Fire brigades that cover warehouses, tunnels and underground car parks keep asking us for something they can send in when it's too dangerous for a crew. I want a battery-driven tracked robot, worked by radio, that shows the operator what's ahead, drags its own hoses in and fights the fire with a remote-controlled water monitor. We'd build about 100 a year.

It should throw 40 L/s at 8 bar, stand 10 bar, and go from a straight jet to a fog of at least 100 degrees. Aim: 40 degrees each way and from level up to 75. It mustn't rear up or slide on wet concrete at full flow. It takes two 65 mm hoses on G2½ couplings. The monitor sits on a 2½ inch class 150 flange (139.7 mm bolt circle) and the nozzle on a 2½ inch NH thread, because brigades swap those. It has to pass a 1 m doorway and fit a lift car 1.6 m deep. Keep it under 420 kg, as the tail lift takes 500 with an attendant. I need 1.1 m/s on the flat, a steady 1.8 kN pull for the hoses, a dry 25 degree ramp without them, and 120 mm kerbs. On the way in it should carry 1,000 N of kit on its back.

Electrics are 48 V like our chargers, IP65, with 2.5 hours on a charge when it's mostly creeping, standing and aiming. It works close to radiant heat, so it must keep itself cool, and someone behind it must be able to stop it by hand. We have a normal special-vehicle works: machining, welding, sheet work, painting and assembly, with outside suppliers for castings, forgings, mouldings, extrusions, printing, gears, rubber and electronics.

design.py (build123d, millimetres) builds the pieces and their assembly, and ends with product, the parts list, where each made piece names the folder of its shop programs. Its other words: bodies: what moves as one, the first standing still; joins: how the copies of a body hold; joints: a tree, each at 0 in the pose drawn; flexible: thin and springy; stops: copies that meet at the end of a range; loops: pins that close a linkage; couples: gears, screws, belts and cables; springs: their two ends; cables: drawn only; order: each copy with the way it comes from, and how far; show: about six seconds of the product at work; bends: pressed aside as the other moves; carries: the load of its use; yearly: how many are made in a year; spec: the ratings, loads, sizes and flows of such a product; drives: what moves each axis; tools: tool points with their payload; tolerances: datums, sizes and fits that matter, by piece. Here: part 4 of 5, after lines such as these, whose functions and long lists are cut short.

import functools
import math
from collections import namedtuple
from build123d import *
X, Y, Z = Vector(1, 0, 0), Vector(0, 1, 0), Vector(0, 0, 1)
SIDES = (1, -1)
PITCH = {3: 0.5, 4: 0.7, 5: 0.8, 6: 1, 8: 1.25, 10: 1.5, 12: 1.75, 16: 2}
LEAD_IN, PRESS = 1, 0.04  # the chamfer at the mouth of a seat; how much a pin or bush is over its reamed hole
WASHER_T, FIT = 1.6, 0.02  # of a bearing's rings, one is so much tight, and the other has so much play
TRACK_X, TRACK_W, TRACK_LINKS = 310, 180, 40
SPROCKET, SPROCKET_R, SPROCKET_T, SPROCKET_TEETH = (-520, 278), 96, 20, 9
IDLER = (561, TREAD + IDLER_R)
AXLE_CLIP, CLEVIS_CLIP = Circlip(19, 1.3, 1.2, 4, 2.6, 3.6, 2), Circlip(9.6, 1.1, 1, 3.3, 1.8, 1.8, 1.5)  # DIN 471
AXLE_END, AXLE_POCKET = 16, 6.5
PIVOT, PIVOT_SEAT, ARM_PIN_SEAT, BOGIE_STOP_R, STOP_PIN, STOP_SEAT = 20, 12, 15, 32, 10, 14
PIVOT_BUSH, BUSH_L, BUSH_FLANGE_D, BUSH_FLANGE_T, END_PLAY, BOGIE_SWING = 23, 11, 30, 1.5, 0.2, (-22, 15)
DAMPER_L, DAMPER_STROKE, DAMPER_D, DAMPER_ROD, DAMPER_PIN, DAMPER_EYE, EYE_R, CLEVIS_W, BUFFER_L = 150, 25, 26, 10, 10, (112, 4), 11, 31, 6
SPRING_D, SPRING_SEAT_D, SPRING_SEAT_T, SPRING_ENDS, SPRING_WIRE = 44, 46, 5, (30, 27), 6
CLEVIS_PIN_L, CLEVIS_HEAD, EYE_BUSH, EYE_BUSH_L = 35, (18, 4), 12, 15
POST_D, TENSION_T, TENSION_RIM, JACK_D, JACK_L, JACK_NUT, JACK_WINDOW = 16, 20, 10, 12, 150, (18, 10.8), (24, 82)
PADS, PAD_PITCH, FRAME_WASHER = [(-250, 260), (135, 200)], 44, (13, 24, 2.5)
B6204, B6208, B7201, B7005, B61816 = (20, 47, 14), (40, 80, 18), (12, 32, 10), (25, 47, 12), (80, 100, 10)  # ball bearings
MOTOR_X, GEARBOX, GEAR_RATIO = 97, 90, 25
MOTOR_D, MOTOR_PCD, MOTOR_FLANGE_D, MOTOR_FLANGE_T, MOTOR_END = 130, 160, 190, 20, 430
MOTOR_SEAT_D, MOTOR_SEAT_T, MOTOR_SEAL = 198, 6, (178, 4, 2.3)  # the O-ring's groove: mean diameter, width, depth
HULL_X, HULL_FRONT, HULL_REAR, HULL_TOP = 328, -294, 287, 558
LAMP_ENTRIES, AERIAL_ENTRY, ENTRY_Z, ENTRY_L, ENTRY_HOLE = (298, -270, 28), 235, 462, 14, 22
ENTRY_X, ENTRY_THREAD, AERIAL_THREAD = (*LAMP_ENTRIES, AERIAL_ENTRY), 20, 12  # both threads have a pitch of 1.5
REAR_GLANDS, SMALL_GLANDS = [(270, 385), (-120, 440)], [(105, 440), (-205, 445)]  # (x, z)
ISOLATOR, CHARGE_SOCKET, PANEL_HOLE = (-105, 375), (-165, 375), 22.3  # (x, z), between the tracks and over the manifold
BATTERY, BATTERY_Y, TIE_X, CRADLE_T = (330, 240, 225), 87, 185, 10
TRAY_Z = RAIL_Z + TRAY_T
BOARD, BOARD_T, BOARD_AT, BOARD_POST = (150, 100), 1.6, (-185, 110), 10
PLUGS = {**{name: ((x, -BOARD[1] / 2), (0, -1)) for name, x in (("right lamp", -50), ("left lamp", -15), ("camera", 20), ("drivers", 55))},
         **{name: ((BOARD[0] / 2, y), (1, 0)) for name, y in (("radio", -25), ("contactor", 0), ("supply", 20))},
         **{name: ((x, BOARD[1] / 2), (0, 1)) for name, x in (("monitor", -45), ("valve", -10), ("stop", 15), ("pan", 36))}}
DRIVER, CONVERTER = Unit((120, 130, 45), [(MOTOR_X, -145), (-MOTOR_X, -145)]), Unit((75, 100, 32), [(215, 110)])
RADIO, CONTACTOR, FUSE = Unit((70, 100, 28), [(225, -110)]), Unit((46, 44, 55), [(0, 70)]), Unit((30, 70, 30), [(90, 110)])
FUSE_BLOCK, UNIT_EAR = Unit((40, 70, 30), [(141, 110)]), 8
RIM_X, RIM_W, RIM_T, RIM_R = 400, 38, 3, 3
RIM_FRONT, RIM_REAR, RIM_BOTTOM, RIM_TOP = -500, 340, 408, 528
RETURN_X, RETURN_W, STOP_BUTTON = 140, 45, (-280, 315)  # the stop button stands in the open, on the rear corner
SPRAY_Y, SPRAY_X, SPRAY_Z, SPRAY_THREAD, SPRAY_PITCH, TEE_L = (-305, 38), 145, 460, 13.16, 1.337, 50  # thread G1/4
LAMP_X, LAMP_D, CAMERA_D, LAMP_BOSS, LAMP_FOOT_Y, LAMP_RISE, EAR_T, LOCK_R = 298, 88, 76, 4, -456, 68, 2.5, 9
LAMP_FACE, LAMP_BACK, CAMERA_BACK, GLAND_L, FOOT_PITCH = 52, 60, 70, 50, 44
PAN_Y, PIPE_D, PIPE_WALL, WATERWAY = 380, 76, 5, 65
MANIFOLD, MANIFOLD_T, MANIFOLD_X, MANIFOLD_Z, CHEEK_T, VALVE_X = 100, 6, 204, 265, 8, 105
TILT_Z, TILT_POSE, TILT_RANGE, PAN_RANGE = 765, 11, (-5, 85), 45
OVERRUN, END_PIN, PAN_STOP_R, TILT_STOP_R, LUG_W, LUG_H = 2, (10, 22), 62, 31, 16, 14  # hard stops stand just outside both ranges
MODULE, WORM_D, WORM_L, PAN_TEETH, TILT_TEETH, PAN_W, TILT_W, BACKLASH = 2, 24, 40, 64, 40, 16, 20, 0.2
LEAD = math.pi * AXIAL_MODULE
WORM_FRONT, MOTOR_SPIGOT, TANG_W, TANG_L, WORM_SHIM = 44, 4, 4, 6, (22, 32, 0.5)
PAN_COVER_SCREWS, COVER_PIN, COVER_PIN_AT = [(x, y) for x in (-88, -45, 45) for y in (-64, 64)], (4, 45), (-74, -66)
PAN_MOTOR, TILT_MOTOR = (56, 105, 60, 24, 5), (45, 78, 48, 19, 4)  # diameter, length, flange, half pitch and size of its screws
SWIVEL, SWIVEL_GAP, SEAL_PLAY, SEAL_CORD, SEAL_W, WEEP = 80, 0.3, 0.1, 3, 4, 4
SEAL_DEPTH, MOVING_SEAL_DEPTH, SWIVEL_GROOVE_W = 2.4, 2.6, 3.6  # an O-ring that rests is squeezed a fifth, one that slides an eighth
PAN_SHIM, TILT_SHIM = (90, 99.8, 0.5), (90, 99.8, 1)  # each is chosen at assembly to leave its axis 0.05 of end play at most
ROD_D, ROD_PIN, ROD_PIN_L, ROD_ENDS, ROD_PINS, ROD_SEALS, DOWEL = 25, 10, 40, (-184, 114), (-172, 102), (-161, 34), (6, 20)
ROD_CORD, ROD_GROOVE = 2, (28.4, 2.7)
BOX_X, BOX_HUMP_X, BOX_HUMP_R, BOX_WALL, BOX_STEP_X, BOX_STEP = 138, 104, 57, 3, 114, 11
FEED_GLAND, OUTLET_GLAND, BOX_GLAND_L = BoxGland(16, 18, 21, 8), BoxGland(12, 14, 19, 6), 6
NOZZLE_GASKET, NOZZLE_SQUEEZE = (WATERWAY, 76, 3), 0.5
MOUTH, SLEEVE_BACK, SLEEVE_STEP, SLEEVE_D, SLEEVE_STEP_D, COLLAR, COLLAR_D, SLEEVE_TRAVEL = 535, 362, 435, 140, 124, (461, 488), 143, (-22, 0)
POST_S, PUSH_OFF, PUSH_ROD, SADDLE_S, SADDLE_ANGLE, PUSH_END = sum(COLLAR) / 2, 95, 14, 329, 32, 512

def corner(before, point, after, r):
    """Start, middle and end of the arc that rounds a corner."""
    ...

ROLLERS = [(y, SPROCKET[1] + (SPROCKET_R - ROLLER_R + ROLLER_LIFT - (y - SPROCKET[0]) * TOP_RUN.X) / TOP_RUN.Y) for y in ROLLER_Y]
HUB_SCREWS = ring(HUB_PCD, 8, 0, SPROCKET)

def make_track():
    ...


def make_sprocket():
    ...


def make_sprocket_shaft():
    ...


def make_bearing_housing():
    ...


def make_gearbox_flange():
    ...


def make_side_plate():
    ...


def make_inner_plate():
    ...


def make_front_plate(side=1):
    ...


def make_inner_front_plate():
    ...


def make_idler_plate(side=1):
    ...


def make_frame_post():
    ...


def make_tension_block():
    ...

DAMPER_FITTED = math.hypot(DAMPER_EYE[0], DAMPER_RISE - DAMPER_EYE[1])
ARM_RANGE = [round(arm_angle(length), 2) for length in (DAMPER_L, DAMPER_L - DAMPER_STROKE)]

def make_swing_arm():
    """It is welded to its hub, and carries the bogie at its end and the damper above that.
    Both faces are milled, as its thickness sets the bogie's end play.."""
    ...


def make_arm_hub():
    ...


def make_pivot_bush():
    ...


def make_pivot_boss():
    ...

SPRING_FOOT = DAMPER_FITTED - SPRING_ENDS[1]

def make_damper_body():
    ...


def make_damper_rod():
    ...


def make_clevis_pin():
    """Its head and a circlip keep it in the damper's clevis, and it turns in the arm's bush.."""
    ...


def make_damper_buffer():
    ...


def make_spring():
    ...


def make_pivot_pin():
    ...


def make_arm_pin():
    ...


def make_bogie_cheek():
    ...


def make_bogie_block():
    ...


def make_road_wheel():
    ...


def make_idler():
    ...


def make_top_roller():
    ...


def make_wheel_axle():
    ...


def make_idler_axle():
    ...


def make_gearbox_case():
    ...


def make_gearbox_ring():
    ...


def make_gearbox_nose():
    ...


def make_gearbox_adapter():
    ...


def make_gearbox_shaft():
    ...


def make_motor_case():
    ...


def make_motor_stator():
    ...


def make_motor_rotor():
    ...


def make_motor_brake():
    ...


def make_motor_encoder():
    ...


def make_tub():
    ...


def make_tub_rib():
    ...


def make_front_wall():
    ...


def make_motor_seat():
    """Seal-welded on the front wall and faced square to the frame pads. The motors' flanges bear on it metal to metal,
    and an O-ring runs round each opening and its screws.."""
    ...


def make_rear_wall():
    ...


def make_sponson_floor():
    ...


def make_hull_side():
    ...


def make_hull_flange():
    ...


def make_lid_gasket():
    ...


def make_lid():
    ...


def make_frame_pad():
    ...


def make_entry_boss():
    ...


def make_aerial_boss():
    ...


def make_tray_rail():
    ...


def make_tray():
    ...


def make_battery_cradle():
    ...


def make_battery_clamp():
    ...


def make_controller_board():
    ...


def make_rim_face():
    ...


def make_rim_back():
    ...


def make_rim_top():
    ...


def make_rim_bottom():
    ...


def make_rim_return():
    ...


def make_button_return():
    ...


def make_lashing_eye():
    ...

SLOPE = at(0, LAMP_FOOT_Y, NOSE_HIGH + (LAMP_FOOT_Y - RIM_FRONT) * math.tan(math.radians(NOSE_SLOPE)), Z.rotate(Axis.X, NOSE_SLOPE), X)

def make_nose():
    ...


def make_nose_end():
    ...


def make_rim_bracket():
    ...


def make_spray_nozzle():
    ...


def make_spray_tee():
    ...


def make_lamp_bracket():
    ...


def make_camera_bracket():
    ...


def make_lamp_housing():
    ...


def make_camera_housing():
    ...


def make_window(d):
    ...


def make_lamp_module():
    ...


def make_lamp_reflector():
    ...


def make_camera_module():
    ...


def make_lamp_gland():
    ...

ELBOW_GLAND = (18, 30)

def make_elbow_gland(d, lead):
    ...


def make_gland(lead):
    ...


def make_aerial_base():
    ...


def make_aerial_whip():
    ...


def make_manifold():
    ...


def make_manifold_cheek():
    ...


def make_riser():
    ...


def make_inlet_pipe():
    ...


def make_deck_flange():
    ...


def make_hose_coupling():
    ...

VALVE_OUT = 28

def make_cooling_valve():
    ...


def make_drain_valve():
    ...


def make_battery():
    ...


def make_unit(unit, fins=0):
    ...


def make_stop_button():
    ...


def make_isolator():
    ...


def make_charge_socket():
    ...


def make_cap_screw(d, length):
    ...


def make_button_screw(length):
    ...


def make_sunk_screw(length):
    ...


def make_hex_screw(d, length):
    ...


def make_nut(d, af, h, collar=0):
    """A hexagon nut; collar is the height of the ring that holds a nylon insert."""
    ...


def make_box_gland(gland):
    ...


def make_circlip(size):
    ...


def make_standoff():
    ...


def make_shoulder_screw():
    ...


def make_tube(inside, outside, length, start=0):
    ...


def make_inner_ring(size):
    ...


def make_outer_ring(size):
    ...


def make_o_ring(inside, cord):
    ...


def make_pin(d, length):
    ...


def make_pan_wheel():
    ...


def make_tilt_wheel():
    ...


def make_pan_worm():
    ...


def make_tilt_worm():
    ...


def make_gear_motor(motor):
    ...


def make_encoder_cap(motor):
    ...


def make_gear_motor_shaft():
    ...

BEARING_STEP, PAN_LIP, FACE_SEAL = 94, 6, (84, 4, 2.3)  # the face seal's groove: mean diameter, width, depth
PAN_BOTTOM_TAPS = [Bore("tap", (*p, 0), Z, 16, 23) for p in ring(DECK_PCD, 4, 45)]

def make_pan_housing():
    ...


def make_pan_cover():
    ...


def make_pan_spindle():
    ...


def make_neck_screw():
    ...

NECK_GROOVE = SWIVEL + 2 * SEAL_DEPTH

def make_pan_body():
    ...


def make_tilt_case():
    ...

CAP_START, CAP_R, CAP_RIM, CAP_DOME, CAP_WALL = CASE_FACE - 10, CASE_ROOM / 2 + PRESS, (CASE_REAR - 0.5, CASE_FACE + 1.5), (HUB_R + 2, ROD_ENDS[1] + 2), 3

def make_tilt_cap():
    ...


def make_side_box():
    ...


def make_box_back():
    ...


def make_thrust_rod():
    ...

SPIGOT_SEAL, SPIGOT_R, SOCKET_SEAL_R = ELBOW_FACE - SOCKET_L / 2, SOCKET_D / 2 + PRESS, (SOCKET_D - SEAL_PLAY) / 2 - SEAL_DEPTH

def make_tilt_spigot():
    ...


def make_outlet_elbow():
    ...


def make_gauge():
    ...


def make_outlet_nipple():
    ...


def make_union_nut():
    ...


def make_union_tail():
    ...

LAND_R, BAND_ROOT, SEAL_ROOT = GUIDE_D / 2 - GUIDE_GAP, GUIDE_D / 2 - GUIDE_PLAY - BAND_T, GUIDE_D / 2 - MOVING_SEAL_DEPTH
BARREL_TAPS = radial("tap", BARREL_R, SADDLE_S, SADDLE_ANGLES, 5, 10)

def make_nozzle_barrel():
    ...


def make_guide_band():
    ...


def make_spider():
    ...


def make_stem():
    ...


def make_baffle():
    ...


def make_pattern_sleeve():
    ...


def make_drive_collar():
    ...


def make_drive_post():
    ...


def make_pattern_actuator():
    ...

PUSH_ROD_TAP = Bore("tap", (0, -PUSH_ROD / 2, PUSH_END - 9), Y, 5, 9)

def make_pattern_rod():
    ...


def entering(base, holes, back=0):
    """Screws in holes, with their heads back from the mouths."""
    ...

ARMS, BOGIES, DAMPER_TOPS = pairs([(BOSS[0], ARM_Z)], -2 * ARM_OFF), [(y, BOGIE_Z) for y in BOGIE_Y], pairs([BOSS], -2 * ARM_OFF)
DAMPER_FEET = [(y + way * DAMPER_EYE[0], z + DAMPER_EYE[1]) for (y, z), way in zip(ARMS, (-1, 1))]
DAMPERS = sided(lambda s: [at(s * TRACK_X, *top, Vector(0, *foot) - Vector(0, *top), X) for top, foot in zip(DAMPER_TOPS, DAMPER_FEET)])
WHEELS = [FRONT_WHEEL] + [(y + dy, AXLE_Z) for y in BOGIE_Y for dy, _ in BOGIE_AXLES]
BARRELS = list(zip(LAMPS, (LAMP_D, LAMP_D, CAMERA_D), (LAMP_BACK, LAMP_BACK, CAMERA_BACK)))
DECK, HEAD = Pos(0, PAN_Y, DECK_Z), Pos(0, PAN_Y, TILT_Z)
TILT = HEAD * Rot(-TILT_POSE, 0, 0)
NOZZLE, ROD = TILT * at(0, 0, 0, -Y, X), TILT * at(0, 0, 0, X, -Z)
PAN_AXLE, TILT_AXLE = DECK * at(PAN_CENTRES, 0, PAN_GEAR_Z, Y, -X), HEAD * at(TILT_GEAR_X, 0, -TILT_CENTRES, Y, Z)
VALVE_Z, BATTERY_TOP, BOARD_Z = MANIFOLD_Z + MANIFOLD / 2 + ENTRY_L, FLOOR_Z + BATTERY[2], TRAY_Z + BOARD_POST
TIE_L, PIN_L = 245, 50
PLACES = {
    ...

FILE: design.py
    "Saddle screw": entering(NOZZLE, BARREL_TAPS, 6), "Rod screw": entering(NOZZLE * Pos(0, -PUSH_OFF, 0), [PUSH_ROD_TAP]),
}


def copies(name, piece):
    return [place * piece for place in PLACES[name]]


def seal_for(root, cord=SEAL_CORD):
    return make_o_ring(round(root, 1), cord)


if __name__ == "__main__":
    assembly = Compound(children=[
        *copies("Tub", make_tub()),  # Tub
        *copies("Front wall", make_front_wall()),  # Front wall
        *copies("Rear wall", make_rear_wall()),  # Rear wall
        *copies("Tub rib", make_tub_rib()),  # Tub rib
        *copies("Sponson floor", make_sponson_floor()),  # Sponson floor
        *copies("Hull side", make_hull_side()),  # Hull side
        *copies("Hull flange", make_hull_flange()),  # Hull flange
        *copies("Lid gasket", make_lid_gasket()),  # Lid gasket
        *copies("Lid", make_lid()),  # Lid
        *copies("Lid screw", make_sunk_screw(12)),  # Lid screw
        *copies("Frame pad", make_frame_pad()),  # Frame pad
        *copies("Entry boss", make_entry_boss()),  # Entry boss
        *copies("Aerial boss", make_aerial_boss()),  # Aerial boss
        *copies("Valve boss", make_entry_boss()),  # Valve boss
        *copies("Tray rail", make_tray_rail()),  # Tray rail
        *copies("Battery cradle", make_battery_cradle()),  # Battery cradle
        *copies("Rim bracket", make_rim_bracket()),  # Rim bracket
        *copies("Weld nut", make_nut(8, 14, 6.5)),  # Weld nut
        *copies("Manifold", make_manifold()),  # Manifold
        *copies("Manifold cheek", make_manifold_cheek()),  # Manifold cheek
        *copies("Riser", make_riser()),  # Riser
        *copies("Deck flange", make_deck_flange()),  # Deck flange
        *copies("Inlet pipe", make_inlet_pipe()),  # Inlet pipe
        *copies("Hose coupling", make_hose_coupling()),  # Hose coupling
        *copies("Cooling valve", make_cooling_valve()),  # Cooling valve
        *copies("Drain valve", make_drain_valve()),  # Drain valve
        *copies("Gearbox case", make_gearbox_case()),  # Gearbox case
        *copies("Gearbox nose", make_gearbox_nose()),  # Gearbox nose
        *copies("Gearbox adapter", make_gearbox_adapter()),  # Gearbox adapter
        *copies("Gearbox shaft", make_gearbox_shaft()),  # Gearbox shaft
        *copies("Motor case", make_motor_case()),  # Motor case
        *copies("Motor stator", make_motor_stator()),  # Motor stator
        *copies("Motor rotor", make_motor_rotor()),  # Motor rotor
        *copies("Motor brake", make_motor_brake()),  # Motor brake
        *copies("Motor encoder", make_motor_encoder()),  # Motor encoder
        *copies("Gearbox ring", make_gearbox_ring()),  # Gearbox ring
        *copies("Gearbox flange", make_gearbox_flange()),  # Gearbox flange
        *copies("Gearbox screw", make_cap_screw(6, 14)),  # Gearbox screw
        *copies("Motor screw", make_cap_screw(8, 25)),  # Motor screw
        *copies("Motor seat", make_motor_seat()),  # Motor seat

        *copies("Motor seal", make_o_ring(MOTOR_SEAL[0] - SEAL_CORD, SEAL_CORD)),  # Motor seal
        *copies("Flange screw", make_button_screw(50)),  # Flange screw
        *copies("Track", make_track()),  # Track
        *copies("Side plate", make_side_plate()),  # Side plate
        *copies("Inner plate", make_inner_plate()),  # Inner plate
        *copies("Left front plate", make_front_plate(1)),  # Left front plate
        *copies("Right front plate", make_front_plate(-1)),  # Right front plate
        *copies("Inner front plate", make_inner_front_plate()),  # Inner front plate
        *copies("Left idler plate", make_idler_plate(1)),  # Left idler plate
        *copies("Right idler plate", make_idler_plate(-1)),  # Right idler plate
        *copies("Frame post", make_frame_post()),  # Frame post
        *copies("Tension block", make_tension_block()),  # Tension block
        *copies("Jack screw", make_hex_screw(JACK_D, JACK_L)),  # Jack screw
        *copies("Jack nut", make_nut(JACK_D, *JACK_NUT)),  # Jack nut
        *copies("Overlay screw", make_cap_screw(8, 35)),  # Overlay screw
        *copies("Plate screw", make_cap_screw(8, 25)),  # Plate screw
        *copies("Washer", make_tube(8.4, 16, WASHER_T)),  # Washer
        *copies("Inner overlay screw", make_cap_screw(8, 35)),  # Inner overlay screw
        *copies("Inner plate screw", make_cap_screw(8, 25)),  # Inner plate screw
        *copies("Frame screw", make_cap_screw(12, 25)),  # Frame screw
        *copies("Frame washer", make_tube(*FRAME_WASHER)),  # Frame washer
        *copies("Sprocket", make_sprocket()),  # Sprocket
        *copies("Sprocket shaft", make_sprocket_shaft()),  # Sprocket shaft
        *copies("Sprocket screw", make_cap_screw(10, 30)),  # Sprocket screw
        *copies("Bearing housing", make_bearing_housing()),  # Bearing housing
        *copies("Sprocket bearing inner", make_inner_ring(B6208)),  # Sprocket bearing inner
        *copies("Sprocket bearing outer", make_outer_ring(B6208)),  # Sprocket bearing outer
        *copies("Road wheel", make_road_wheel()),  # Road wheel
        *copies("Wheel axle", make_wheel_axle()),  # Wheel axle
        *copies("Wheel bearing inner", make_inner_ring(B6204)),  # Wheel bearing inner
        *copies("Wheel bearing outer", make_outer_ring(B6204)),  # Wheel bearing outer
        *copies("Wheel circlip", make_circlip(AXLE_CLIP)),  # Wheel circlip
        *copies("Idler", make_idler()),  # Idler
        *copies("Idler axle", make_idler_axle()),  # Idler axle
        *copies("Idler bearing inner", make_inner_ring(B6204)),  # Idler bearing inner
        *copies("Idler bearing outer", make_outer_ring(B6204)),  # Idler bearing outer
        *copies("Idler circlip", make_circlip(AXLE_CLIP)),  # Idler circlip
        *copies("Top roller", make_top_roller()),  # Top roller
        *copies("Roller screw", make_shoulder_screw()),  # Roller screw
        *copies("Roller nut", make_nut(12, 18, 6)),  # Roller nut
        *copies("Swing arm", make_swing_arm()),  # Swing arm
        *copies("Arm hub", make_arm_hub()),  # Arm hub
        *copies("Arm pin", make_arm_pin()),  # Arm pin
        *copies("Pivot pin", make_pivot_pin()),  # Pivot pin
        *copies("Pivot bush", make_pivot_bush()),  # Pivot bush
        *copies("Pivot boss", make_pivot_boss()),  # Pivot boss
        *copies("Stop pin", make_pin(STOP_PIN, PIN_L)),  # Stop pin
        *copies("Damper pin", make_pin(DAMPER_PIN, PIN_L)),  # Damper pin
        *copies("Clevis pin", make_clevis_pin()),  # Clevis pin
        *copies("Clevis circlip", make_circlip(CLEVIS_CLIP)),  # Clevis circlip
        *copies("Eye bush", make_tube(DAMPER_PIN, EYE_BUSH + PRESS, EYE_BUSH_L)),  # Eye bush
        *copies("Front damper", make_damper_body()),  # Front damper
        *copies("Front damper rod", make_damper_rod()),  # Front damper rod
        *copies("Front buffer", make_damper_buffer()),  # Front buffer
        *copies("Front spring", make_spring()),  # Front spring
        *copies("Rear damper", make_damper_body()),  # Rear damper
        *copies("Rear damper rod", make_damper_rod()),  # Rear damper rod
        *copies("Rear buffer", make_damper_buffer()),  # Rear buffer
        *copies("Rear spring", make_spring()),  # Rear spring
        *copies("Bogie block", make_bogie_block()),  # Bogie block
        *copies("Bogie screw", make_cap_screw(8, 30)),  # Bogie screw
        *copies("Bogie cheek", make_bogie_cheek()),  # Bogie cheek
        *copies("Cheek screw", make_cap_screw(6, 20)),  # Cheek screw
        *copies("Battery", make_battery()),  # Battery
        *copies("Battery clamp", make_battery_clamp()),  # Battery clamp
        *copies("Tie rod", make_pin(8, -TIE_L)),  # Tie rod
        *copies("Tie nut", make_nut(8, 13, 6.8, 2.4)),  # Tie nut
        *copies("Tray", make_tray()),  # Tray
        *copies("Tray screw", make_cap_screw(5, 10)),  # Tray screw
        *copies("Unit screw", make_cap_screw(5, 8)),  # Unit screw
        *copies("Motor driver", make_unit(DRIVER, 7)),  # Motor driver
        *copies("Converter", make_unit(CONVERTER, 4)),  # Converter
        *copies("Radio", make_unit(RADIO)),  # Radio
        *copies("Contactor", make_unit(CONTACTOR)),  # Contactor
        *copies("Fuse", make_unit(FUSE)),  # Fuse
        *copies("Fuse block", make_unit(FUSE_BLOCK)),  # Fuse block
        *copies("Standoff", make_standoff()),  # Standoff
        *copies("Controller board", make_controller_board()),  # Controller board
        *copies("Board screw", make_cap_screw(3, 6)),  # Board screw
        *copies("Gland", make_gland(8)),  # Gland
        *copies("Small gland", make_gland(6)),  # Small gland
        *copies("Gland nut", make_nut(20, 24, 4)),  # Gland nut
        *copies("Elbow gland", make_elbow_gland(ENTRY_THREAD, 12)),  # Elbow gland
        *copies("Aerial gland", make_elbow_gland(AERIAL_THREAD, 3)),  # Aerial gland
        *copies("Stop button", make_stop_button()),  # Stop button
        *copies("Isolator", make_isolator()),  # Isolator
        *copies("Charge socket", make_charge_socket()),  # Charge socket
        *copies("Panel nut", make_nut(22, 27, 4)),  # Panel nut
        *copies("Button nut", make_nut(22, 27, 4)),  # Button nut
        *copies("Rim face", make_rim_face()),  # Rim face
        *copies("Rim back", make_rim_back()),  # Rim back
        *copies("Rim top", make_rim_top()),  # Rim top
        *copies("Rim bottom", make_rim_bottom()),  # Rim bottom
        *copies("Rim return", make_rim_return()),  # Rim return
        *copies("Button return", make_button_return()),  # Button return
        *copies("Lashing eye", make_lashing_eye()),  # Lashing eye
        *copies("Nose", make_nose()),  # Nose
        *copies("Nose end", make_nose_end()),  # Nose end
        *copies("Rim screw", make_cap_screw(8, 16)),  # Rim screw
        *copies("Nose screw", make_cap_screw(8, 12)),  # Nose screw
        *copies("Spray nozzle", make_spray_nozzle()),  # Spray nozzle
        *copies("Spray tee", make_spray_tee()),  # Spray tee
        *copies("Lamp bracket", make_lamp_bracket()),  # Lamp bracket
        *copies("Camera bracket", make_camera_bracket()),  # Camera bracket
        *copies("Foot screw", make_cap_screw(5, 12)),  # Foot screw
        *copies("Foot nut", make_nut(5, 8, 4.7, 1.5)),  # Foot nut
        *copies("Lamp housing", make_lamp_housing()),  # Lamp housing
        *copies("Lamp window", make_window(LAMP_D)),  # Lamp window
        *copies("Lamp module", make_lamp_module()),  # Lamp module
        *copies("Camera housing", make_camera_housing()),  # Camera housing
        *copies("Camera window", make_window(CAMERA_D)),  # Camera window
        *copies("Camera module", make_camera_module()),  # Camera module
        *copies("Lamp reflector", make_lamp_reflector()),  # Lamp reflector
        *copies("Lamp gland", make_lamp_gland()),  # Lamp gland
        *copies("Camera gland", make_lamp_gland()),  # Camera gland
        *copies("Pivot screw", make_cap_screw(6, 10)),  # Pivot screw
        *copies("Lock screw", make_cap_screw(4, 10)),  # Lock screw
        *copies("Aerial base", make_aerial_base()),  # Aerial base
        *copies("Aerial whip", make_aerial_whip()),  # Aerial whip
        *copies("Aerial nut", make_nut(6, 10, 5.2, 1.8)),  # Aerial nut
        *copies("Pan housing", make_pan_housing()),  # Pan housing
        *copies("Pan spindle", make_pan_spindle()),  # Pan spindle
        *copies("Pan cover", make_pan_cover()),  # Pan cover
        *copies("Pan wheel", make_pan_wheel()),  # Pan wheel
        *copies("Deck screw", make_hex_screw(16, 40)),  # Deck screw
        *copies("Cover screw", make_cap_screw(6, 25)),  # Cover screw
        *copies("Cover pin", make_pin(*COVER_PIN)),  # Cover pin
        *copies("Pan stop", make_pin(*END_PIN)),  # Pan stop
        *copies("Wheel screw", make_cap_screw(5, 25)),  # Wheel screw
        *copies("Deck seal", make_o_ring(FACE_SEAL[0] - SEAL_CORD, SEAL_CORD)),  # Deck seal
        *copies("Swivel seal", seal_for(SWIVEL)),  # Swivel seal
        *copies("Swivel bearing inner", make_inner_ring(B61816)),  # Swivel bearing inner
        *copies("Swivel bearing outer", make_outer_ring(B61816)),  # Swivel bearing outer
        *copies("Pan bearing inner", make_inner_ring(B61816)),  # Pan bearing inner
        *copies("Pan bearing outer", make_outer_ring(B61816)),  # Pan bearing outer
        *copies("Pan worm", make_pan_worm()),  # Pan worm
        *copies("Tilt worm", make_tilt_worm()),  # Tilt worm
        *copies("Worm bearing inner", make_inner_ring(B7201)),  # Worm bearing inner
        *copies("Worm bearing outer", make_outer_ring(B7201)),  # Worm bearing outer
        *copies("Worm shim", make_tube(*WORM_SHIM)),  # Worm shim
        *copies("Pan motor", make_gear_motor(PAN_MOTOR)),  # Pan motor
        *copies("Pan encoder", make_encoder_cap(PAN_MOTOR)),  # Pan encoder
        *copies("Pan motor shaft", make_gear_motor_shaft()),  # Pan motor shaft
        *copies("Pan motor screw", make_cap_screw(5, 12)),  # Pan motor screw
        *copies("Tilt motor", make_gear_motor(TILT_MOTOR)),  # Tilt motor
        *copies("Tilt encoder", make_encoder_cap(TILT_MOTOR)),  # Tilt encoder
        *copies("Tilt motor shaft", make_gear_motor_shaft()),  # Tilt motor shaft
        *copies("Tilt motor screw", make_cap_screw(4, 10)),  # Tilt motor screw
        *copies("Pan body", make_pan_body()),  # Pan body
        *copies("Tilt case", make_tilt_case()),  # Tilt case
        *copies("Tilt cap", make_tilt_cap()),  # Tilt cap
        *copies("Cap seal", seal_for(2 * (CAP_R - SEAL_DEPTH))),  # Cap seal
        *copies("Side box", make_side_box()),  # Side box
        *copies("Box back", make_box_back()),  # Box back
        *copies("Neck screw", make_neck_screw()),  # Neck screw
        *copies("Neck seal", seal_for(round(NECK_GROOVE) - 2 * SEAL_CORD)),  # Neck seal
        *copies("Pan shim", make_tube(*PAN_SHIM)),  # Pan shim
        *copies("Tilt shim", make_tube(*TILT_SHIM)),  # Tilt shim
        *copies("Case screw", make_cap_screw(6, 20)),  # Case screw
        *copies("Case dowel", make_pin(*DOWEL)),  # Case dowel
        *copies("Feed gland", make_box_gland(FEED_GLAND)),  # Feed gland
        *copies("Outlet gland", make_box_gland(OUTLET_GLAND)),  # Outlet gland
        *copies("Feed locknut", make_nut(FEED_GLAND.thread, FEED_GLAND.flats + 1, BOX_GLAND_L - BOX_WALL)),  # Feed locknut
        *copies("Outlet locknut", make_nut(OUTLET_GLAND.thread, OUTLET_GLAND.flats + 1, BOX_GLAND_L - BOX_WALL)),  # Outlet locknut
        *copies("Box screw", make_cap_screw(5, 20)),  # Box screw
        *copies("Box foot screw", make_cap_screw(5, 40)),  # Box foot screw
        *copies("Thrust rod", make_thrust_rod()),  # Thrust rod
        *copies("Tilt spigot", make_tilt_spigot()),  # Tilt spigot
        *copies("Tilt wheel", make_tilt_wheel()),  # Tilt wheel
        *copies("Tilt stop", make_pin(*END_PIN)),  # Tilt stop
        *copies("Rod seal", seal_for(ROD_D, ROD_CORD)),  # Rod seal
        *copies("Rod pin", make_pin(ROD_PIN + PRESS, ROD_PIN_L)),  # Rod pin
        *copies("Rod bearing inner", make_inner_ring(B7005)),  # Rod bearing inner
        *copies("Rod bearing outer", make_outer_ring(B7005)),  # Rod bearing outer
        *copies("Outlet elbow", make_outlet_elbow()),  # Outlet elbow
        *copies("Gauge", make_gauge()),  # Gauge
        *copies("Outlet screw", make_sunk_screw(20)),  # Outlet screw
        *copies("Outlet nipple", make_outlet_nipple()),  # Outlet nipple
        *copies("Union nut", make_union_nut()),  # Union nut
        *copies("Union tail", make_union_tail()),  # Union tail
        *copies("Nozzle barrel", make_nozzle_barrel()),  # Nozzle barrel
        *copies("Stem", make_stem()),  # Stem
        *copies("Baffle", make_baffle()),  # Baffle
        *copies("Pattern sleeve", make_pattern_sleeve()),  # Pattern sleeve
        *copies("Drive collar", make_drive_collar()),  # Drive collar
        *copies("Pattern actuator", make_pattern_actuator()),  # Pattern actuator
        *copies("Socket seal", seal_for(2 * SOCKET_SEAL_R)),  # Socket seal
        *copies("Sleeve seal", seal_for(2 * SEAL_ROOT)),  # Sleeve seal
        *copies("Guide band", make_guide_band()),  # Guide band
        *copies("Spider", make_spider()),  # Spider
        *copies("Nozzle gasket", make_tube(*NOZZLE_GASKET)),  # Nozzle gasket
        *copies("Spider screw", make_cap_screw(8, 30)),  # Spider screw
        *copies("Baffle screw", make_cap_screw(8, 45)),  # Baffle screw
        *copies("Drive post", make_drive_post()),  # Drive post
        *copies("Post screw", make_pin(6, -8)),  # Post screw
        *copies("Pattern rod", make_pattern_rod()),  # Pattern rod
        *copies("Rod screw", make_cap_screw(5, 8)),  # Rod screw
        *copies("Saddle screw", make_cap_screw(5, 14)),  # Saddle screw
    ])

# ---------------------------------------------------------------- the product

STEEL, STAINLESS, ALLOY, SHEET_ALLOY = "mild steel S235", "stainless steel 304", "aluminium 6061-T6", "aluminium 5052-H32"
RED, YELLOW, BLACK, GREY, DARK, ANODISED = "#dc2630 paint", "#fac41e paint", "#1c1c1e paint", "#4c4f51 anodised", "#3a3b3d anodised", "#232426 anodised"
GEARMOTOR = (f"flameproof servo motor 48 V 1.5 kW 3000 rpm with 8 N m brake, encoder and right-angle planetary gearbox {GEARBOX}, {GEAR_RATIO}:1, "
             "splined output ISO 14 6 x 23 x 28")
DAMPER = f"coil-over shock absorber {DAMPER_L} x {DAMPER_STROKE}, eye and clevis, with rubber buffer, spring 61 N/mm, 95 free"
WHEEL_BEARING, CIRCLIP = "ball bearing 6204-2RS C3, 20 x 47 x 14", "shaft circlip DIN 471 20 x 1.2, groove 19 x 1.3"
PAN_UNIT, TILT_UNIT = (f"planetary gear motor {rating}, IP67, with absolute multi-turn encoder, RS-485"
                       for rating in ("56 mm, 24 V, 250 rpm, 1.6 N m", "45 mm, 24 V, 66 rpm, 6 N m"))
PAN_WHEEL, TILT_WHEEL = (f"throated bronze worm wheel, module {MODULE}, {teeth} teeth, for a single-start worm of {WORM_D} mm, bored and drilled to order"
                         for teeth in (PAN_TEETH, TILT_TEETH))
UNION = "ball-race swivel adapter, 2½ NH female to G2½ male, 16 bar, with lock screw"
PUSHER, WHIP = "electric linear actuator 24 V, 400 N, 5 mm/s, stroke 22, IP67, with end switches and saddle foot", "whip aerial with round stud base"
LAMP, CAMERA = "flameproof LED lamp 24 V 9 W", "flameproof camera 24 V 4 W with infrared lamps"
HAND = {1: "left", -1: "right"}


def thread(male, d, z0, z1, pitch=None):
    return {"male": male, "d": d, "pitch": pitch or PITCH[d], "from": [0, 0, z0], "to": [0, 0, z1]}


def tapped(holes):
    return [{"male": False, "d": h.d, "pitch": PITCH[h.d], "from": list(h.at), "to": list(Vector(*h.at) + h.along * h.depth)} for h in holes]


def made(folder, material, finish, *threads):
    return {"folder": folder, "material": material, "finish": finish, **({"threads": threads} if threads else {})}


def bought(name, material, finish, grams, *threads):
    return {"bought": name, "material": material, "finish": finish, "grams": grams, **({"threads": threads} if threads else {})}


def screw(name, finish="stainless steel"):
    return {"bought": name, "finish": finish}


def every(*names):
    return [f"{name}-{k + 1}" for name in names for k in range(len(PLACES[name]))]


def share(k, parts, *names):
    """Of each piece's copies, the k-th of so many equal shares."""
    return [copy for name in names for copy in every(name)[k * len(PLACES[name]) // parts:(k + 1) * len(PLACES[name]) // parts]]


def put(names, way=None, travel=None, **more):
    return {"put": [names] if isinstance(names, str) else names, **({"from": list(way), "travel": travel} if way else {}), **more}


def group(name, steps, way, travel, **more):
    return [{"group": name, "steps": steps}, put("@" + name, way, travel, **more)]


def driven(names, travel=60):
    """One step for each direction in which these screws go in."""
    ways = {}
    for name in names:
        piece, _, number = name.rpartition("-")
        ways.setdefault(tuple(round(v, 4) + 0 for v in Plane(PLACES[piece][int(number) - 1]).z_dir), []).append(name)
    return [put(screws, way, travel) for way, screws in ways.items()]


def joined(how, firsts, seconds):
    """Each of the first copies with its equal share of the second."""
    return [[firsts[k * len(firsts) // len(seconds)], second, how] for k, second in enumerate(seconds)]


def point(base, *xyz):
    return tuple((base * Pos(*xyz)).position)


def hinge(name, on_body, point, axis, **more):
    return {"name": name, "type": "hinge", "on": on_body, "moves": name, "at": list(point), "axis": list(axis), **more}


bodies, joints, joins, stops, loops, couples, springs, drives, bends = {"frame": []}, [], [], [], [], [], [], [], []

# Hull and pipework: MIG fillet welds; TIG on the stainless pipework, and 309L filler where this meets the hull
joins += [[a, b, "weld"] for a in every("Front wall", "Rear wall") for b in every("Tub", "Sponson floor", "Hull side", "Hull flange")]
for a, b in (("Tub", "Sponson floor"), ("Hull side", "Sponson floor"), ("Hull flange", "Hull side"), ("Hull side", "Rim bracket"),
             ("Tub", "Frame pad"), ("Tub", "Tub rib"), ("Rim bracket", "Weld nut"), ("Front wall", "Entry boss"), ("Front wall", "Aerial boss"),
             ("Front wall", "Motor seat"), ("Tub", "Battery cradle"), ("Swing arm", "Arm hub"), ("Manifold", "Valve boss"), ("Manifold", "Manifold cheek"),
             ("Manifold", "Riser"), ("Manifold", "Inlet pipe"), ("Riser", "Deck flange"), ("Rear wall", "Manifold cheek"), ("Rear wall", "Deck flange"),
             ("Rim back", "Rim top"), ("Rim back", "Rim bottom"), ("Rim face", "Rim top"), ("Rim face", "Rim bottom"), ("Nose", "Nose end"),
             ("Rim top", "Lashing eye"), ("Rim face", "Lashing eye"), ("Rim back", "Lashing eye")):
    joins += joined("weld", every(a), every(b))
joins += joined("weld", every("Rim back"), every("Rim return", "Button return"))
joins += [[side, rail, "weld"] for side in every("Hull side") for rail in every("Tray rail")]
order = [put("Tub-1"), put("Battery cradle-1", Z, 300), put(every("Tub rib"), Z, 300), put(share(0, 2, "Frame pad"), X, 40),
         put(share(1, 2, "Frame pad"), -X, 40), put("Front wall-1", -Y, 30), put("Rear wall-1", Y, 30), put(every("Sponson floor"), Z, 250)]
bracket = lambda n, s: group(f"rim bracket {n + 1}", [put(share(n, 4, "Rim bracket")), put(share(n, 4, "Weld nut"), X * -s, 40)], X * s, 40)
hull_sides = [group(f"{HAND[s]} hull side", [put(share(k, 2, "Hull side")), *bracket(2 * k, s), *bracket(2 * k + 1, s)], X * s, 60) for k, s in enumerate(SIDES)]
order += [*hull_sides[0], put(every("Tray rail"), -X, 700), *hull_sides[1], put("Hull flange-1", Z, 30),
          put(every("Entry boss", "Aerial boss", "Motor seat"), -Y, 30)]
order += group("pipework", [put("Manifold-1"), put(every("Inlet pipe"), Y, 30), put("Valve boss-1", Z, 30), put("Valve boss-2", -Z, 30),
                            put("Riser-1", Z, 30), put("Deck flange-1", Z, 30), put("Manifold cheek-1", X, 30), put("Manifold cheek-2", -X, 30)], Y, 60)

# Track drives and side frames; all their screws, and those of the monitor, are set with threadlocker
for k, s in enumerate(SIDES):
    hand, out, x = HAND[s], X * s, s * TRACK_X
    mine = lambda *names: share(k, 2, *names)
    bogie = lambda b, *names: share(2 * k + b, 4, *names)
    wheel = lambda w, *names: share(5 * k + w, 10, *names)
    one = lambda name, n=0: mine(name)[n]
    outer_rear, inner_rear = (("Left idler plate-1", "Right idler plate-1"), ("Right idler plate-2", "Left idler plate-2"))[k]
    sprocket = f"{hand} sprocket"
    bodies[sprocket] = mine("Sprocket", "Sprocket shaft", "Sprocket screw", "Sprocket bearing inner", "Gearbox shaft")
    bodies[f"{hand} rotor"], bodies[f"{hand} idler"] = mine("Motor rotor"), mine("Idler", "Idler bearing outer")
    joints += [hinge(sprocket, "frame", (x, *SPROCKET), X), hinge(f"{hand} rotor", "frame", (s * MOTOR_X, *SPROCKET), Y),
               hinge(f"{hand} idler", "frame", (x, *IDLER), X)]
    for n, copy in enumerate(mine("Top roller")):
        bodies[f"{hand} roller {n + 1}"] = [copy]
        joints.append(hinge(f"{hand} roller {n + 1}", "frame", (x, *ROLLERS[n]), X))
    dampers = [[one(f"{place} {part}") for part in ("damper", "damper rod", "buffer", "spring")] for place in ("Front", "Rear")]
    for b, (place, lifting) in enumerate((("front", -X), ("rear", X))):
        arm, name, damper, plunger = (f"{hand} {place} {part}" for part in ("arm", "bogie", "damper", "damper rod"))
        (tube, piston, buffer, spring), axis = dampers[b], DAMPERS[2 * k + b]
        bodies[arm], bodies[damper] = bogie(b, "Swing arm", "Arm hub", "Pivot bush", "Eye bush"), [tube, spring]
        bodies[plunger] = [piston, buffer] + bogie(b, "Clevis pin", "Clevis circlip")
        bodies[name] = bogie(b, "Bogie block", "Bogie screw", "Bogie cheek", "Cheek screw", "Pivot pin", "Stop pin") + [
            copy for w in (2 * b + 1, 2 * b + 2) for copy in wheel(w, "Wheel axle", "Wheel bearing inner", "Wheel circlip")]
        # a bogie swings at any height of its arm, between stops that move with the arm; its range is given for the lifted arm
        joints += [hinge(arm, "frame", (x, *ARMS[b]), lifting, range=ARM_RANGE), hinge(damper, "frame", axis.position, lifting),
                   {**hinge(plunger, damper, axis.position, Plane(axis).z_dir), "type": "slide",
                    "range": [round(length - DAMPER_FITTED, 2) for length in (DAMPER_L - DAMPER_STROKE, DAMPER_L)]},
                   hinge(name, arm, (x, *BOGIES[b]), lifting, range=list(BOGIE_SWING), after={arm: ARM_RANGE[1]}, holds_by="load")]
        loops.append({"between": [plunger, arm], "at": [x, *DAMPER_FEET[b]], "axis": list(X)})
        stops += [{"joint": arm, "at": end, "between": [copy, tube]} for end, copy in zip(ARM_RANGE, (piston, buffer))]
        stops += [{"joint": name, "at": end, "between": [one("Stop pin", b), one("Swing arm", b)]} for end in BOGIE_SWING]
        springs.append({"copy": spring, "from": [damper, list(point(axis, 0, 0, SPRING_ENDS[0]))], "to": [plunger, list(point(axis, 0, 0, SPRING_FOOT))]})
    for w, carrier in enumerate(["frame"] + [f"{hand} {place} bogie" for place in ("front", "front", "rear", "rear")]):
        bodies[f"{hand} wheel {w + 1}"] = wheel(w, "Road wheel", "Wheel bearing outer")
        joints.append(hinge(f"{hand} wheel {w + 1}", carrier, (x, *WHEELS[w]), X))
    bends += [[one("Track"), copy] for copy in mine("Road wheel")[1:]]
    couples.append({"follows": f"{hand} rotor", "drive": sprocket, "ratio": -s * GEAR_RATIO, "between": [one("Motor rotor"), one("Gearbox shaft")],
                    "unit": True})
    couples += [{"follows": f"{hand} {joint}", "drive": sprocket, "between": [copy, one("Sprocket")], "belt": one("Track")}
                for joint, copy in [("idler", one("Idler"))] + [(f"roller {n + 1}", copy) for n, copy in enumerate(mine("Top roller"))]
                + [(f"wheel {w + 1}", copy) for w, copy in enumerate(mine("Road wheel"))]]
    drives.append({"joint": sprocket, "by": [one("Motor stator"), one("Motor rotor")], "rated": 112, "peak": 280, "speed": 720, "brake": True})

    def rolling(name, hub, axle, inner, outer, clips):
        return [{"group": name, "steps": [put(hub), put(axle, out, 160), put([inner[0], outer[0]], out, 60), put([inner[1], outer[1]], -out, 60),
                                          put(clips[0], out, 40), put(clips[1], -out, 40)]}]

    wheels = [rolling(f"{hand} wheel set {w + 1}", *(wheel(w, name) for name in ("Road wheel", "Wheel axle", "Wheel bearing inner", "Wheel bearing outer",
                                                                                 "Wheel circlip"))) for w in range(5)]
    frame = [put(one("Inner plate")), put(mine("Frame post") + [one("Pivot boss", 1)], out, 130)]
    jack = [put(one("Jack screw")), put(one("Tension block", 1), -Y, 160), put(mine("Jack nut")[:2], -Y, 160), put(one("Tension block"), -Y, 80),
            put(one("Jack nut", 2), -Y, 60)]
    frame += group(f"{hand} jack", jack, out, 130)
    frame += [put([one("Inner front plate"), inner_rear], -out, 30), *driven(mine("Inner plate screw", "Inner overlay screw")),
              put(mine("Top roller"), out, 130), put(mine("Roller screw"), out, 130), put(mine("Roller nut"), -out, 20),
              put(mine("Arm pin", "Damper pin"), out, 130)]
    for b in (0, 1):
        blocks, cheeks, screws, bushes = bogie(b, "Bogie block"), bogie(b, "Bogie cheek"), bogie(b, "Cheek screw"), bogie(b, "Pivot bush")
        steps = [put(one("Swing arm", b)), put(one("Arm hub", b), out, 60), put(bushes[::2], out, 30), put(bushes[1::2], -out, 30), put(one("Eye bush", b), out, 30),
                 put(dampers[b], -Plane(DAMPERS[2 * k + b]).z_dir, 40), put(one("Clevis pin", b), out, 40), put(one("Clevis circlip", b), -out, 20),
                 put(one("Pivot pin", b), out, 60), put(blocks[1], -out, 40), put(one("Stop pin", b), out, 60), put(blocks[0], out, 40),
                 *driven(bogie(b, "Bogie screw"), 80), put(cheeks[1], -out, 30), *driven(screws[4:], 30)]
        for w in (2 * b + 1, 2 * b + 2):
            steps += [*wheels[w], put(f"@{hand} wheel set {w + 1}", path=[list(out * AXLE_POCKET), [0, 0, -120]])]
        frame += group(f"{hand} bogie set {b + 1}", steps + [put(cheeks[0], out, 30), *driven(screws[:4], 30)], out, 170)
    unit = mine("Gearbox case", "Gearbox ring", "Gearbox nose", "Gearbox adapter", "Gearbox shaft", "Motor case", "Motor stator", "Motor rotor", "Motor brake",
                "Motor encoder")
    # The motor is drawn on its seat first, and its gearbox's spigot places the side frame; the frame screws follow, and the motor screws are tightened last
    order.append(put(one("Motor seal"), -Y, 20))
    order += group(f"{hand} gearmotor", [put(unit), put(one("Gearbox flange"), out, 80), *driven(mine("Gearbox screw"), 80)], -Y, 260)
    order.append(put(mine("Motor screw"), path=[[0, 250, 0], [0, 0, 420]]))
    order += group(f"{hand} side frame", frame, out, 120) + [put(one("Bearing housing", 1), out, 160)]
    order += [put(copy, path=[list(out * -52), *([[0, 0, 200]] if z > SPROCKET[1] - 1 else [[0, 0, -60], [0, -260, 0]])])
              for copy, (_, z) in zip(mine("Flange screw"), HUB_SCREWS)]
    order += [put(mine("Frame washer"), out, 160), *driven(mine("Frame screw"), 160)]
    inner, outer = mine("Sprocket bearing inner"), mine("Sprocket bearing outer")
    order += group(f"{hand} sprocket set", [put(one("Sprocket shaft")), put(one("Sprocket"), out, 70), *driven(mine("Sprocket screw")),
                                            put([inner[0], outer[0]], out, 30), put([inner[1], outer[1]], -out, 50)], out, 170)
    order += [*wheels[0], put(f"@{hand} wheel set 1", out, 170),
              *rolling(f"{hand} idler set", *(mine(name) for name in ("Idler", "Idler axle", "Idler bearing inner", "Idler bearing outer", "Idler circlip"))),
              put(f"@{hand} idler set", out, 170),
              put([one("Bearing housing"), one("Pivot boss")], out, 70), put(one("Side plate"), out, 40),
              put([f"{hand.title()} front plate-1", outer_rear], out, 40), put(mine("Washer"), out, 30),
              *driven(mine("Overlay screw", "Plate screw"))]
    order.append(put(one("Track"), in_place="wound"))  # the endless track is levered over the idler while the jack screw is slack
for a, b in (("Sprocket shaft", "Sprocket bearing inner"), ("Road wheel", "Wheel bearing outer"), ("Idler", "Idler bearing outer"), ("Swing arm", "Eye bush")):
    joins += joined("press", every(a), every(b))
joins += joined("press", [copy for pair in zip(every("Arm hub"), every("Swing arm")) for copy in pair], every("Pivot bush"))
joins += [[axle, plate, "press"] for b in range(4) for axle in share(b // 2, 2, "Wheel axle")[1 + b % 2 * 2:3 + b % 2 * 2] for plate in share(b, 4, "Bogie cheek")]
joins += joined("press", every("Wheel axle")[::5], ["Left front plate-1", "Inner front plate-1", "Right front plate-1", "Inner front plate-2"])
joins += joined("press", every("Idler axle"), ["Left idler plate-1", "Right idler plate-1", "Left idler plate-2", "Right idler plate-2"])
joins += joined("snap", every("Wheel axle", "Idler axle"), every("Wheel circlip", "Idler circlip"))
joins += joined("snap", every("Clevis pin"), every("Clevis circlip"))

# Electrics, lid and rim; water threads and glands are set with sealant
UNITS = every("Motor driver", "Converter", "Radio", "Contactor", "Fuse", "Fuse block")
order += [*driven(every("Hose coupling", "Cooling valve", "Drain valve", "Gland", "Small gland", "Isolator", "Charge socket")),
          *driven(every("Elbow gland", "Aerial gland"), 30), put(every("Gland nut"), path=[[0, -28, 0], [0, 0, 250]]),
          put(every("Panel nut"), path=[[0, -100, 0], [0, 0, 250]]),
          put("Battery-1", Z, 450), put(every("Tie rod"), Z, 450), put("Battery clamp-1", Z, 250), put(every("Tie nut"), Z, 250)]
order += group("tray", [put("Tray-1"), put(UNITS + every("Standoff"), Z, 60), *driven(every("Unit screw")), put("Controller board-1", Z, 30),
                        *driven(every("Board screw"))], Z, 160) + driven(every("Tray screw"), 160)
order += [put("Lid gasket-1", Z, 20), put("Lid-1", Z, 20), *driven(every("Lid screw"), 20)]
for k, s in enumerate(SIDES):
    mine = lambda *names: share(k, 2, *names)
    steps = [put(mine("Rim back")), put(mine("Rim top"), X * s, 40), put(mine("Rim bottom"), X * s, 40), put(mine("Rim face"), X * s, 20),
             put(mine("Lashing eye"), Z, 20),
             put(every("Rim return", "Button return")[k], X * -s, 20),
             put(every("Spray tee")[2 * k:2 * k + 2], X * -s, 60), put(every("Spray nozzle")[2 * k:2 * k + 2], X * s, 30)]
    if s < 0:
        steps += [put("Stop button-1", Z, 60), put("Button nut-1", path=[[0, 0, -50], [0, -60, 0]])]
    else:
        steps += [put(every("Aerial base", "Aerial whip"), Z, 30), put("Aerial nut-1", path=[[0, 0, -20], [0, -60, 0]])]
    order += group(f"{HAND[s]} rim", steps, X * s, 280) + driven(mine("Rim screw"))
nose = [put("Nose-1"), put("Nose end-1", X, 20), put("Nose end-2", -X, 20), put(every("Spray tee")[4:], Y, 40), put(every("Spray nozzle")[4:], -Y, 30),
        put(every("Lamp bracket", "Camera bracket"), Plane(SLOPE).z_dir, 30), *driven(every("Foot screw"), 100), *driven(every("Foot nut"), 15)]
nose += [put(share(k, 2, "Lamp housing", "Lamp window", "Lamp module", "Lamp reflector", "Lamp gland"), Z, 90)
         for k in (0, 1)] + [put(every("Camera housing", "Camera window", "Camera module", "Camera gland"), Z, 90)]
order += group("nose", nose + driven(every("Pivot screw", "Lock screw"), 20), -Y, 220) + driven(every("Nose screw"))

# Monitor; worms and O-rings are greased; the pan cover, the tilt case, the motors' flanges and the nozzle's G thread are set with sealant
AHEAD, ABOVE = Plane(NOZZLE).z_dir, Plane(TILT).z_dir
swivel = lambda n: [f"Swivel bearing inner-{n}", f"Swivel bearing outer-{n}"]
worm_bearing = lambda n: put([f"Worm bearing inner-{n}", f"Worm bearing outer-{n}"], Y, 130)
bodies["pan"] = (every("Pan spindle", "Pan wheel", "Wheel screw", "Pan bearing inner", "Pan body", "Neck screw", "Neck seal", "Tilt shim", "Tilt case", "Case dowel",
                       "Tilt cap", "Cap seal", "Box back", "Side box", "Feed gland", "Outlet gland", "Feed locknut", "Outlet locknut", "Case screw", "Box screw",
                       "Box foot screw", "Tilt motor", "Tilt encoder", "Tilt motor screw", "Rod bearing outer")
                 + ["Swivel seal-3", "Rod seal-2", "Swivel bearing inner-1", "Swivel bearing outer-2", "Worm shim-2"] + every("Worm bearing outer")[2:])
bodies["tilt"] = every("Outlet elbow", "Tilt spigot", "Thrust rod", "Tilt wheel", "Tilt stop", "Rod pin", "Rod bearing inner", "Gauge", "Outlet screw",
                       "Outlet nipple", "Socket seal", "Union nut", "Union tail", "Nozzle barrel", "Sleeve seal", "Guide band",
                       "Nozzle gasket", "Spider", "Spider screw", "Stem", "Baffle", "Baffle screw", "Pattern actuator",
                       "Saddle screw") + ["Rod seal-1", "Swivel bearing inner-2"]
bodies["pattern"] = every("Pattern sleeve", "Drive collar", "Drive post", "Post screw", "Pattern rod", "Rod screw")
bodies["pan worm"] = every("Pan worm", "Pan motor shaft") + every("Worm bearing inner")[:2]
bodies["tilt worm"] = every("Tilt worm", "Tilt motor shaft") + every("Worm bearing inner")[2:]
joints += [hinge("pan", "frame", HEAD.position, Z, range=[-PAN_RANGE, PAN_RANGE]),
           hinge("tilt", "pan", HEAD.position, -X, range=[v - TILT_POSE for v in TILT_RANGE]),
           hinge("pan worm", "frame", PAN_AXLE.position, Y), hinge("tilt worm", "pan", TILT_AXLE.position, Y),
           {"name": "pattern", "type": "slide", "on": "tilt", "moves": "pattern", "at": list((NOZZLE * Pos(0, 0, POST_S)).position), "axis": list(AHEAD),
            "range": list(SLEEVE_TRAVEL)}]
couples += [{"follows": "pan worm", "drive": "pan", "ratio": -PAN_TEETH, "between": ["Pan worm-1", "Pan wheel-1"]},
            {"follows": "tilt worm", "drive": "tilt", "ratio": TILT_TEETH, "between": ["Tilt worm-1", "Tilt wheel-1"]}]
drives += [{"joint": "pan", "by": ["Pan motor-1", "Pan motor shaft-1"], "rated": 45, "peak": 90, "speed": 23},
           {"joint": "tilt", "by": ["Tilt motor-1", "Tilt motor shaft-1"], "rated": 70, "peak": 120, "speed": 10},
           {"joint": "pattern", "by": ["Pattern actuator-1", "Pattern rod-1"], "rated": 400, "peak": 600, "speed": 5}]
for holders, name in ((("Pan spindle", "Tilt spigot"), "Swivel bearing inner"), (("Pan spindle",), "Pan bearing inner"),
                      (("Pan housing",), "Cover pin"), (("Pan cover",), "Pan stop"), (("Tilt case",), "Rod bearing outer"), (("Tilt case",), "Tilt cap"),
                      (("Thrust rod",), "Rod pin"), (("Tilt wheel",), "Tilt stop"), (("Pan body",), "Case dowel"), (("Outlet elbow",), "Tilt spigot"),
                      (("Drive collar",), "Drive post")):
    joins += joined("press", every(*holders), every(name))
joins += joined("press", every("Pan worm", "Tilt worm"), every("Worm bearing inner")[1::2])
base = [put("Pan housing-1"), put("Swivel seal-1", Z, 90), worm_bearing(1),
        *group("spindle", [put("Pan spindle-1"), put("Pan wheel-1", Z, 100), *driven(every("Wheel screw"), 100), put(swivel(1), -Z, 40),
                           put(every("Pan bearing inner", "Pan bearing outer"), Z, 70)], Z, 100),
        *group("cover", [put("Pan cover-1"), put("Swivel seal-2", -Z, 30), put("Pan shim-1", -Z, 30)], Z, 90),
         put("Cover pin-1", Z, 40), *driven(every("Cover screw")),
        *group("pan worm set", [put("Pan worm-1"), worm_bearing(2)], Y, 130, lead=LEAD, at=list(PAN_AXLE.position)), put("Worm shim-1", Y, 20),
        put(every("Pan motor", "Pan encoder", "Pan motor shaft"), Y, 30), *driven(every("Pan motor screw"), 130), put("Deck seal-1", -Z, 10)]
elbow = [put("Outlet elbow-1"), put("Rod seal-1", -X, 40), *group("spigot", [put("Tilt spigot-1"), put("Socket seal-1", -X, 20)], X, 30), put(swivel(2), X, 30),
         put("Gauge-1", ABOVE, 30), *group("nipple", [put("Outlet nipple-1"), put("Socket seal-2", -AHEAD, 20)], AHEAD, 40), *driven(every("Outlet screw"), 50)]
# The tilt shim is gauged at a trial fit with a slip pin in the elbow, before the grooved pin is driven; the wheel keeps its place on the worm
head = [put("Pan body-1"), put("Neck seal-1", -Z, 30), put("Swivel seal-3", -X, 30), put("Tilt shim-1", -X, 30), put("Rod seal-2", X, 20),
        put(every("Case dowel"), X, 20), put("Box back-1", X, 20), put("Tilt case-1", X, 20),
        *driven(every("Case screw")), put(every("Rod bearing inner", "Rod bearing outer"), X, 70), worm_bearing(3),
        *group("elbow", elbow, -X, 30),
        *group("rod", [put("Thrust rod-1"), *group("tilt wheel", [put("Tilt wheel-1"), put("Tilt stop-1", -X, 30)], X, 70), put("Rod pin-2", ABOVE, 45)], X, 310),
        put("Rod pin-1", ABOVE, 60),
        *group("tilt worm set", [put("Tilt worm-1"), worm_bearing(4)], Y, 100, lead=LEAD, at=list(TILT_AXLE.position)), put("Worm shim-2", Y, 20),
        put(every("Tilt motor", "Tilt encoder", "Tilt motor shaft"), Y, 30), *driven(every("Tilt motor screw"), 100),
        *group("cap", [put("Tilt cap-1"), put("Cap seal-1", -X, 20)], X, 40),
        *group("side box", [put("Side box-1"), *driven(every("Feed gland", "Outlet gland"), 20), put("Feed locknut-1", path=[[0, 0, 28], [-100, 0, 0]]),
                            put("Outlet locknut-1", path=[[0, 28, 0], [-100, 0, 0]])], X, 110), *driven(every("Box screw", "Box foot screw"))]
nozzle = [put("Nozzle barrel-1"), *group("stem", [put("Stem-1"), put("Spider-1", -AHEAD, 20), *driven(every("Spider screw"))], -AHEAD, 200),
          put(every("Union nut", "Union tail"), -AHEAD, 40), put("Nozzle gasket-1", -AHEAD, 40), put("Baffle-1", AHEAD, 30), *driven(every("Baffle screw")),
          put("Sleeve seal-1", AHEAD, 180), put("Sleeve seal-2", AHEAD, 60), put(every("Guide band"), in_place="wound"),
          put(every("Pattern actuator", "Pattern rod"), -ABOVE, 40), *driven(every("Saddle screw"), 20),
          *group("sleeve", [put("Pattern sleeve-1"), put("Drive collar-1", -AHEAD, 140), put("Drive post-1", -ABOVE, 30)], AHEAD, 185),
          put(every("Post screw", "Rod screw"), -ABOVE, 20)]
order += group("monitor base", base, Z, 120)

order += [put(copy, path=[[0, 0, -45], [math.copysign(12, tap.at[0]), 0, 0], [0, 420, 0]]) for copy, tap in zip(every("Deck screw"), PAN_BOTTOM_TAPS)][::-1]
order += [*group("monitor head", head, Z, 60), *driven(every("Neck screw"), 20), put(every("Pan stop"), Z, 20), *group("nozzle", nozzle, AHEAD, 40)]


def lead(d, corners, body="frame", finish="black rubber"):
    """A cable through corners, each rounded to more than three diameters."""
    spots = [Vector(*p) for p in corners]
    through = [(spots[0], spots[1] - spots[0])]
    for before, point, after in zip(spots, spots[1:], spots[2:]):
        start, _, end = corner(before, point, after, 3.15 * d)
        through += [(start, point - before), (end, after - point)]
    through.append((spots[-1], spots[-1] - spots[-2]))
    kept = [step for step, following in zip(through, through[1:]) if (following[0] - step[0]).length > 1] + through[-1:]
    return {"d": d, "finish": finish, "through": [[body, [round(v, 1) for v in p], [round(v, 3) for v in way.normalized()]] for p, way in kept]}


def coil(points, r, turns, body):
    """The turns of a coiled lead along a curve; body gives the body that carries each share of its length."""
    spine, steps = Edge.make_spline([Vector(*p) for p in points]), 4 * turns
    spot = lambda u: spine @ u + (spine % u).cross(X + Y * 0.3).normalized().rotate(Axis((0, 0, 0), spine % u), 360 * turns * u) * r
    return [[body(k / steps), [round(v, 1) for v in spot(k / steps)],
             [round(v, 3) for v in (spot(min(k / steps + 1e-4, 1)) - spot(max(k / steps - 1e-4, 0))).normalized()]] for k in range(steps + 1)]


def plug(name, out=25):
    """The last run of a lead into its socket on the controller board."""
    (x, y), (dx, dy) = PLUGS[name]
    return [(BOARD_AT[0] + x + dx * d, BOARD_AT[1] + y + dy * d, PLUG_Z) for d in (out, -3)]


# Rails: 48 V from the battery, 180 A and 300 A for 10 s, through the 160 A fuse, the isolator and the contactor to both drivers, which take 77 A
#   with the 24 V rail at rated load, and 205 A at their peak (25 mm2 cores);
#   from behind the isolator through the fuse block (15 A) to the converter; from the charge socket through the fuse block (25 A) to the main fuse;
#   24 V, 15 A, from the converter to the controller board; 5 V and 3.3 V, 0.3 A, made on the board.
# Track motors: their drivers, by a 6 mm2 three-core cable each; brake and encoder: the driver's brake output and encoder input, by a second cable.
# Pan motor and tilt motor (2.9 A, 5.8 peak): a 6 A H-bridge each on the board, through 10 A plugs; their absolute encoders, which also set the ranges:
#   an RS-485 pair; by the pan lead and the thick coiled lead. Pattern actuator (1 A, with its own end switches): a small H-bridge, by both coiled leads,
#   which meet in the tilt motor's sealed terminal cap.
# Lamps, cooling valve and contactor coil: the board's MOSFET outputs; camera: 24 V from the board, video to the radio; drivers: CAN from the board.
# Yaw: a gyro on the board, on its 3.3 V rail; the track motors' encoders, read over CAN, tell a slew from a turn that was steered.
# Each lamp, the camera, the valve, the radio, the stop circuit and the encoders have a resettable fuse of their own on the board.
# The stop button's two contacts, by a four-core lead and a plug of its own kind, feed the contactor's coil, the large bridges' enable inputs and the small
#   bridge: the first breaks 24 V, the second holds a switch in series with it to ground. Either alone cuts every drive, and the brakes close; a short between
#   the two channels does the same. The controller reads both, and doesn't arm while they disagree. The contactor's plug fits no other socket either.
UNIT_Z, MOTOR_TAIL, PLUG_Z, OVER_Z = TRAY_Z + 20, SPROCKET[0] + MOTOR_END + 10, BOARD_Z + 6, TRAY_Z + 70
GLAND_Y, GLAND_Z, HOSE_X, HOSE_Y = HULL_FRONT - ENTRY_L - ELBOW_GLAND[0], ENTRY_Z + ELBOW_GLAND[1], RIM_X - RIM_T - TEE_L, RIM_FRONT + RIM_T + TEE_L
DRIP_Z = ENTRY_Z - ELBOW_GLAND[1] - 16  # the aerial's lead hangs in a loop under its gland, whose mouth looks down
HOSE_WAY = {1: [(HOSE_X, PAN_Y - 67, VALVE_Z + VALVE_OUT)], -1: [(-52, PAN_Y + 67, VALVE_Z + VALVE_OUT), (-52, 303, 330), (-HOSE_X, 303, 330)]}
POWER = "#d8501e rubber"
cables = [
    lead(10, [(40, BATTERY_Y - 60, 389), (40, -30, 389), (40, -30, UNIT_Z), (90, 25, UNIT_Z), (90, 75, UNIT_Z)], finish=POWER),
    lead(10, [(90, 145, UNIT_Z), (90, 262, UNIT_Z + 12), (ISOLATOR[0], 262, UNIT_Z + 12), (ISOLATOR[0], 262, ISOLATOR[1] + 11)], finish=POWER),
    lead(10, [(ISOLATOR[0], 249, ISOLATOR[1] + 11), (ISOLATOR[0], 249, 504), (-60, 160, 504), (0, 135, 480), (0, 92, 480)], finish=POWER),
    lead(10, [(-40, BATTERY_Y - 60, 389), (-40, -30, 389), (-40, -30, UNIT_Z), (-46, -80, UNIT_Z)]),
    lead(10, [(-37, -120, UNIT_Z), (37, -120, UNIT_Z)]),
    lead(5, [(23, 80, 485), (60, 45, 485), (133, 30, UNIT_Z), (133, 75, UNIT_Z)], finish=POWER),
    lead(5, [(105, 130, UNIT_Z), (121, 130, UNIT_Z)], finish=POWER),
    lead(5, [(150, -80, UNIT_Z), (150, 75, UNIT_Z)]),
    lead(6, [(161, 100, UNIT_Z), (177.5, 100, UNIT_Z)]),
    lead(6, [(215, 160, UNIT_Z), (215, 205, UNIT_Z), (0, 195, OVER_Z), *plug("supply", 40)]),
    lead(4, [(-23, 75, PLUG_Z), (-60, 75, PLUG_Z), *plug("contactor")]),
    lead(6, [(*STOP_BUTTON, RIM_TOP - 47), (STOP_BUTTON[0], 322, SMALL_GLANDS[1][1]), (SMALL_GLANDS[1][0], 332, SMALL_GLANDS[1][1]),
             (SMALL_GLANDS[1][0], 262, SMALL_GLANDS[1][1]), (SMALL_GLANDS[1][0] + 10, 235, PLUG_Z), *plug("stop", 35)]),
    lead(8, [(CHARGE_SOCKET[0], 250, CHARGE_SOCKET[1] + 11), (CHARGE_SOCKET[0], 250, 538), (141, 205, 538), (141, 180, UNIT_Z), (141, 145, UNIT_Z)]),
    lead(4, [(-145, -80, UNIT_Z), (-145, 10, UNIT_Z), *plug("drivers")]),
    lead(4, [(-37, -170, UNIT_Z), (37, -170, UNIT_Z)]),
    lead(5, [(225, -60, UNIT_Z), (225, 15, UNIT_Z), (0, 15, OVER_Z), *plug("radio", 40)]),
]
for s in SIDES:
    cables += [lead(10, [(s * 12, 48, 475), (s * 12, 0, 475), (s * 58, -45, 475), (s * 58, -80, 475)], finish=POWER)]
    cables += [lead(d, [(s * (MOTOR_X + dx), y, z) for y, z in ((MOTOR_TAIL, SPROCKET[1]), (MOTOR_TAIL + 40, SPROCKET[1]), (MOTOR_TAIL + 40, UNIT_Z + 4),
                                                                (MOTOR_TAIL, UNIT_Z + 4))]) for d, dx in ((12, 22), (7, -22))]
    cables += [lead(12, [(s * HOSE_X, SPRAY_Y[1] - 22, SPRAY_Z), (s * HOSE_X, SPRAY_Y[0] + 22, SPRAY_Z)]),
               lead(12, [(s * HOSE_X, SPRAY_Y[0] - 22, SPRAY_Z), (s * HOSE_X, HOSE_Y, SPRAY_Z), (s * (SPRAY_X + 22), HOSE_Y, SPRAY_Z)]),
               lead(12, [(VALVE_X, PAN_Y - s * 28, VALVE_Z + VALVE_OUT), (VALVE_X, PAN_Y - s * 67, VALVE_Z + VALVE_OUT), *HOSE_WAY[s],
                         (s * HOSE_X, 160, 385), (s * HOSE_X, 92, SPRAY_Z), (s * HOSE_X, SPRAY_Y[1] + 22, SPRAY_Z)])]
cables.append(lead(12, [(22 - SPRAY_X, HOSE_Y, SPRAY_Z), (SPRAY_X - 22, HOSE_Y, SPRAY_Z)]))
for (lamp, _, back), x, name in zip(BARRELS, LAMP_ENTRIES, ("left lamp", "right lamp", "camera")):
    start = point(lamp, 0, back + GLAND_L, 0)
    cables += [lead(12, [start, (start[0], GLAND_Y + 4, start[2]), (x, GLAND_Y, GLAND_Z + 16), (x, GLAND_Y, GLAND_Z - 4)]),
               lead(6, [(x, GLAND_Y + 4, ENTRY_Z), (x, -262, ENTRY_Z), (x, -240, OVER_Z + 6), (plug(name)[0][0], -30, OVER_Z + 6), *plug(name, 35)])]
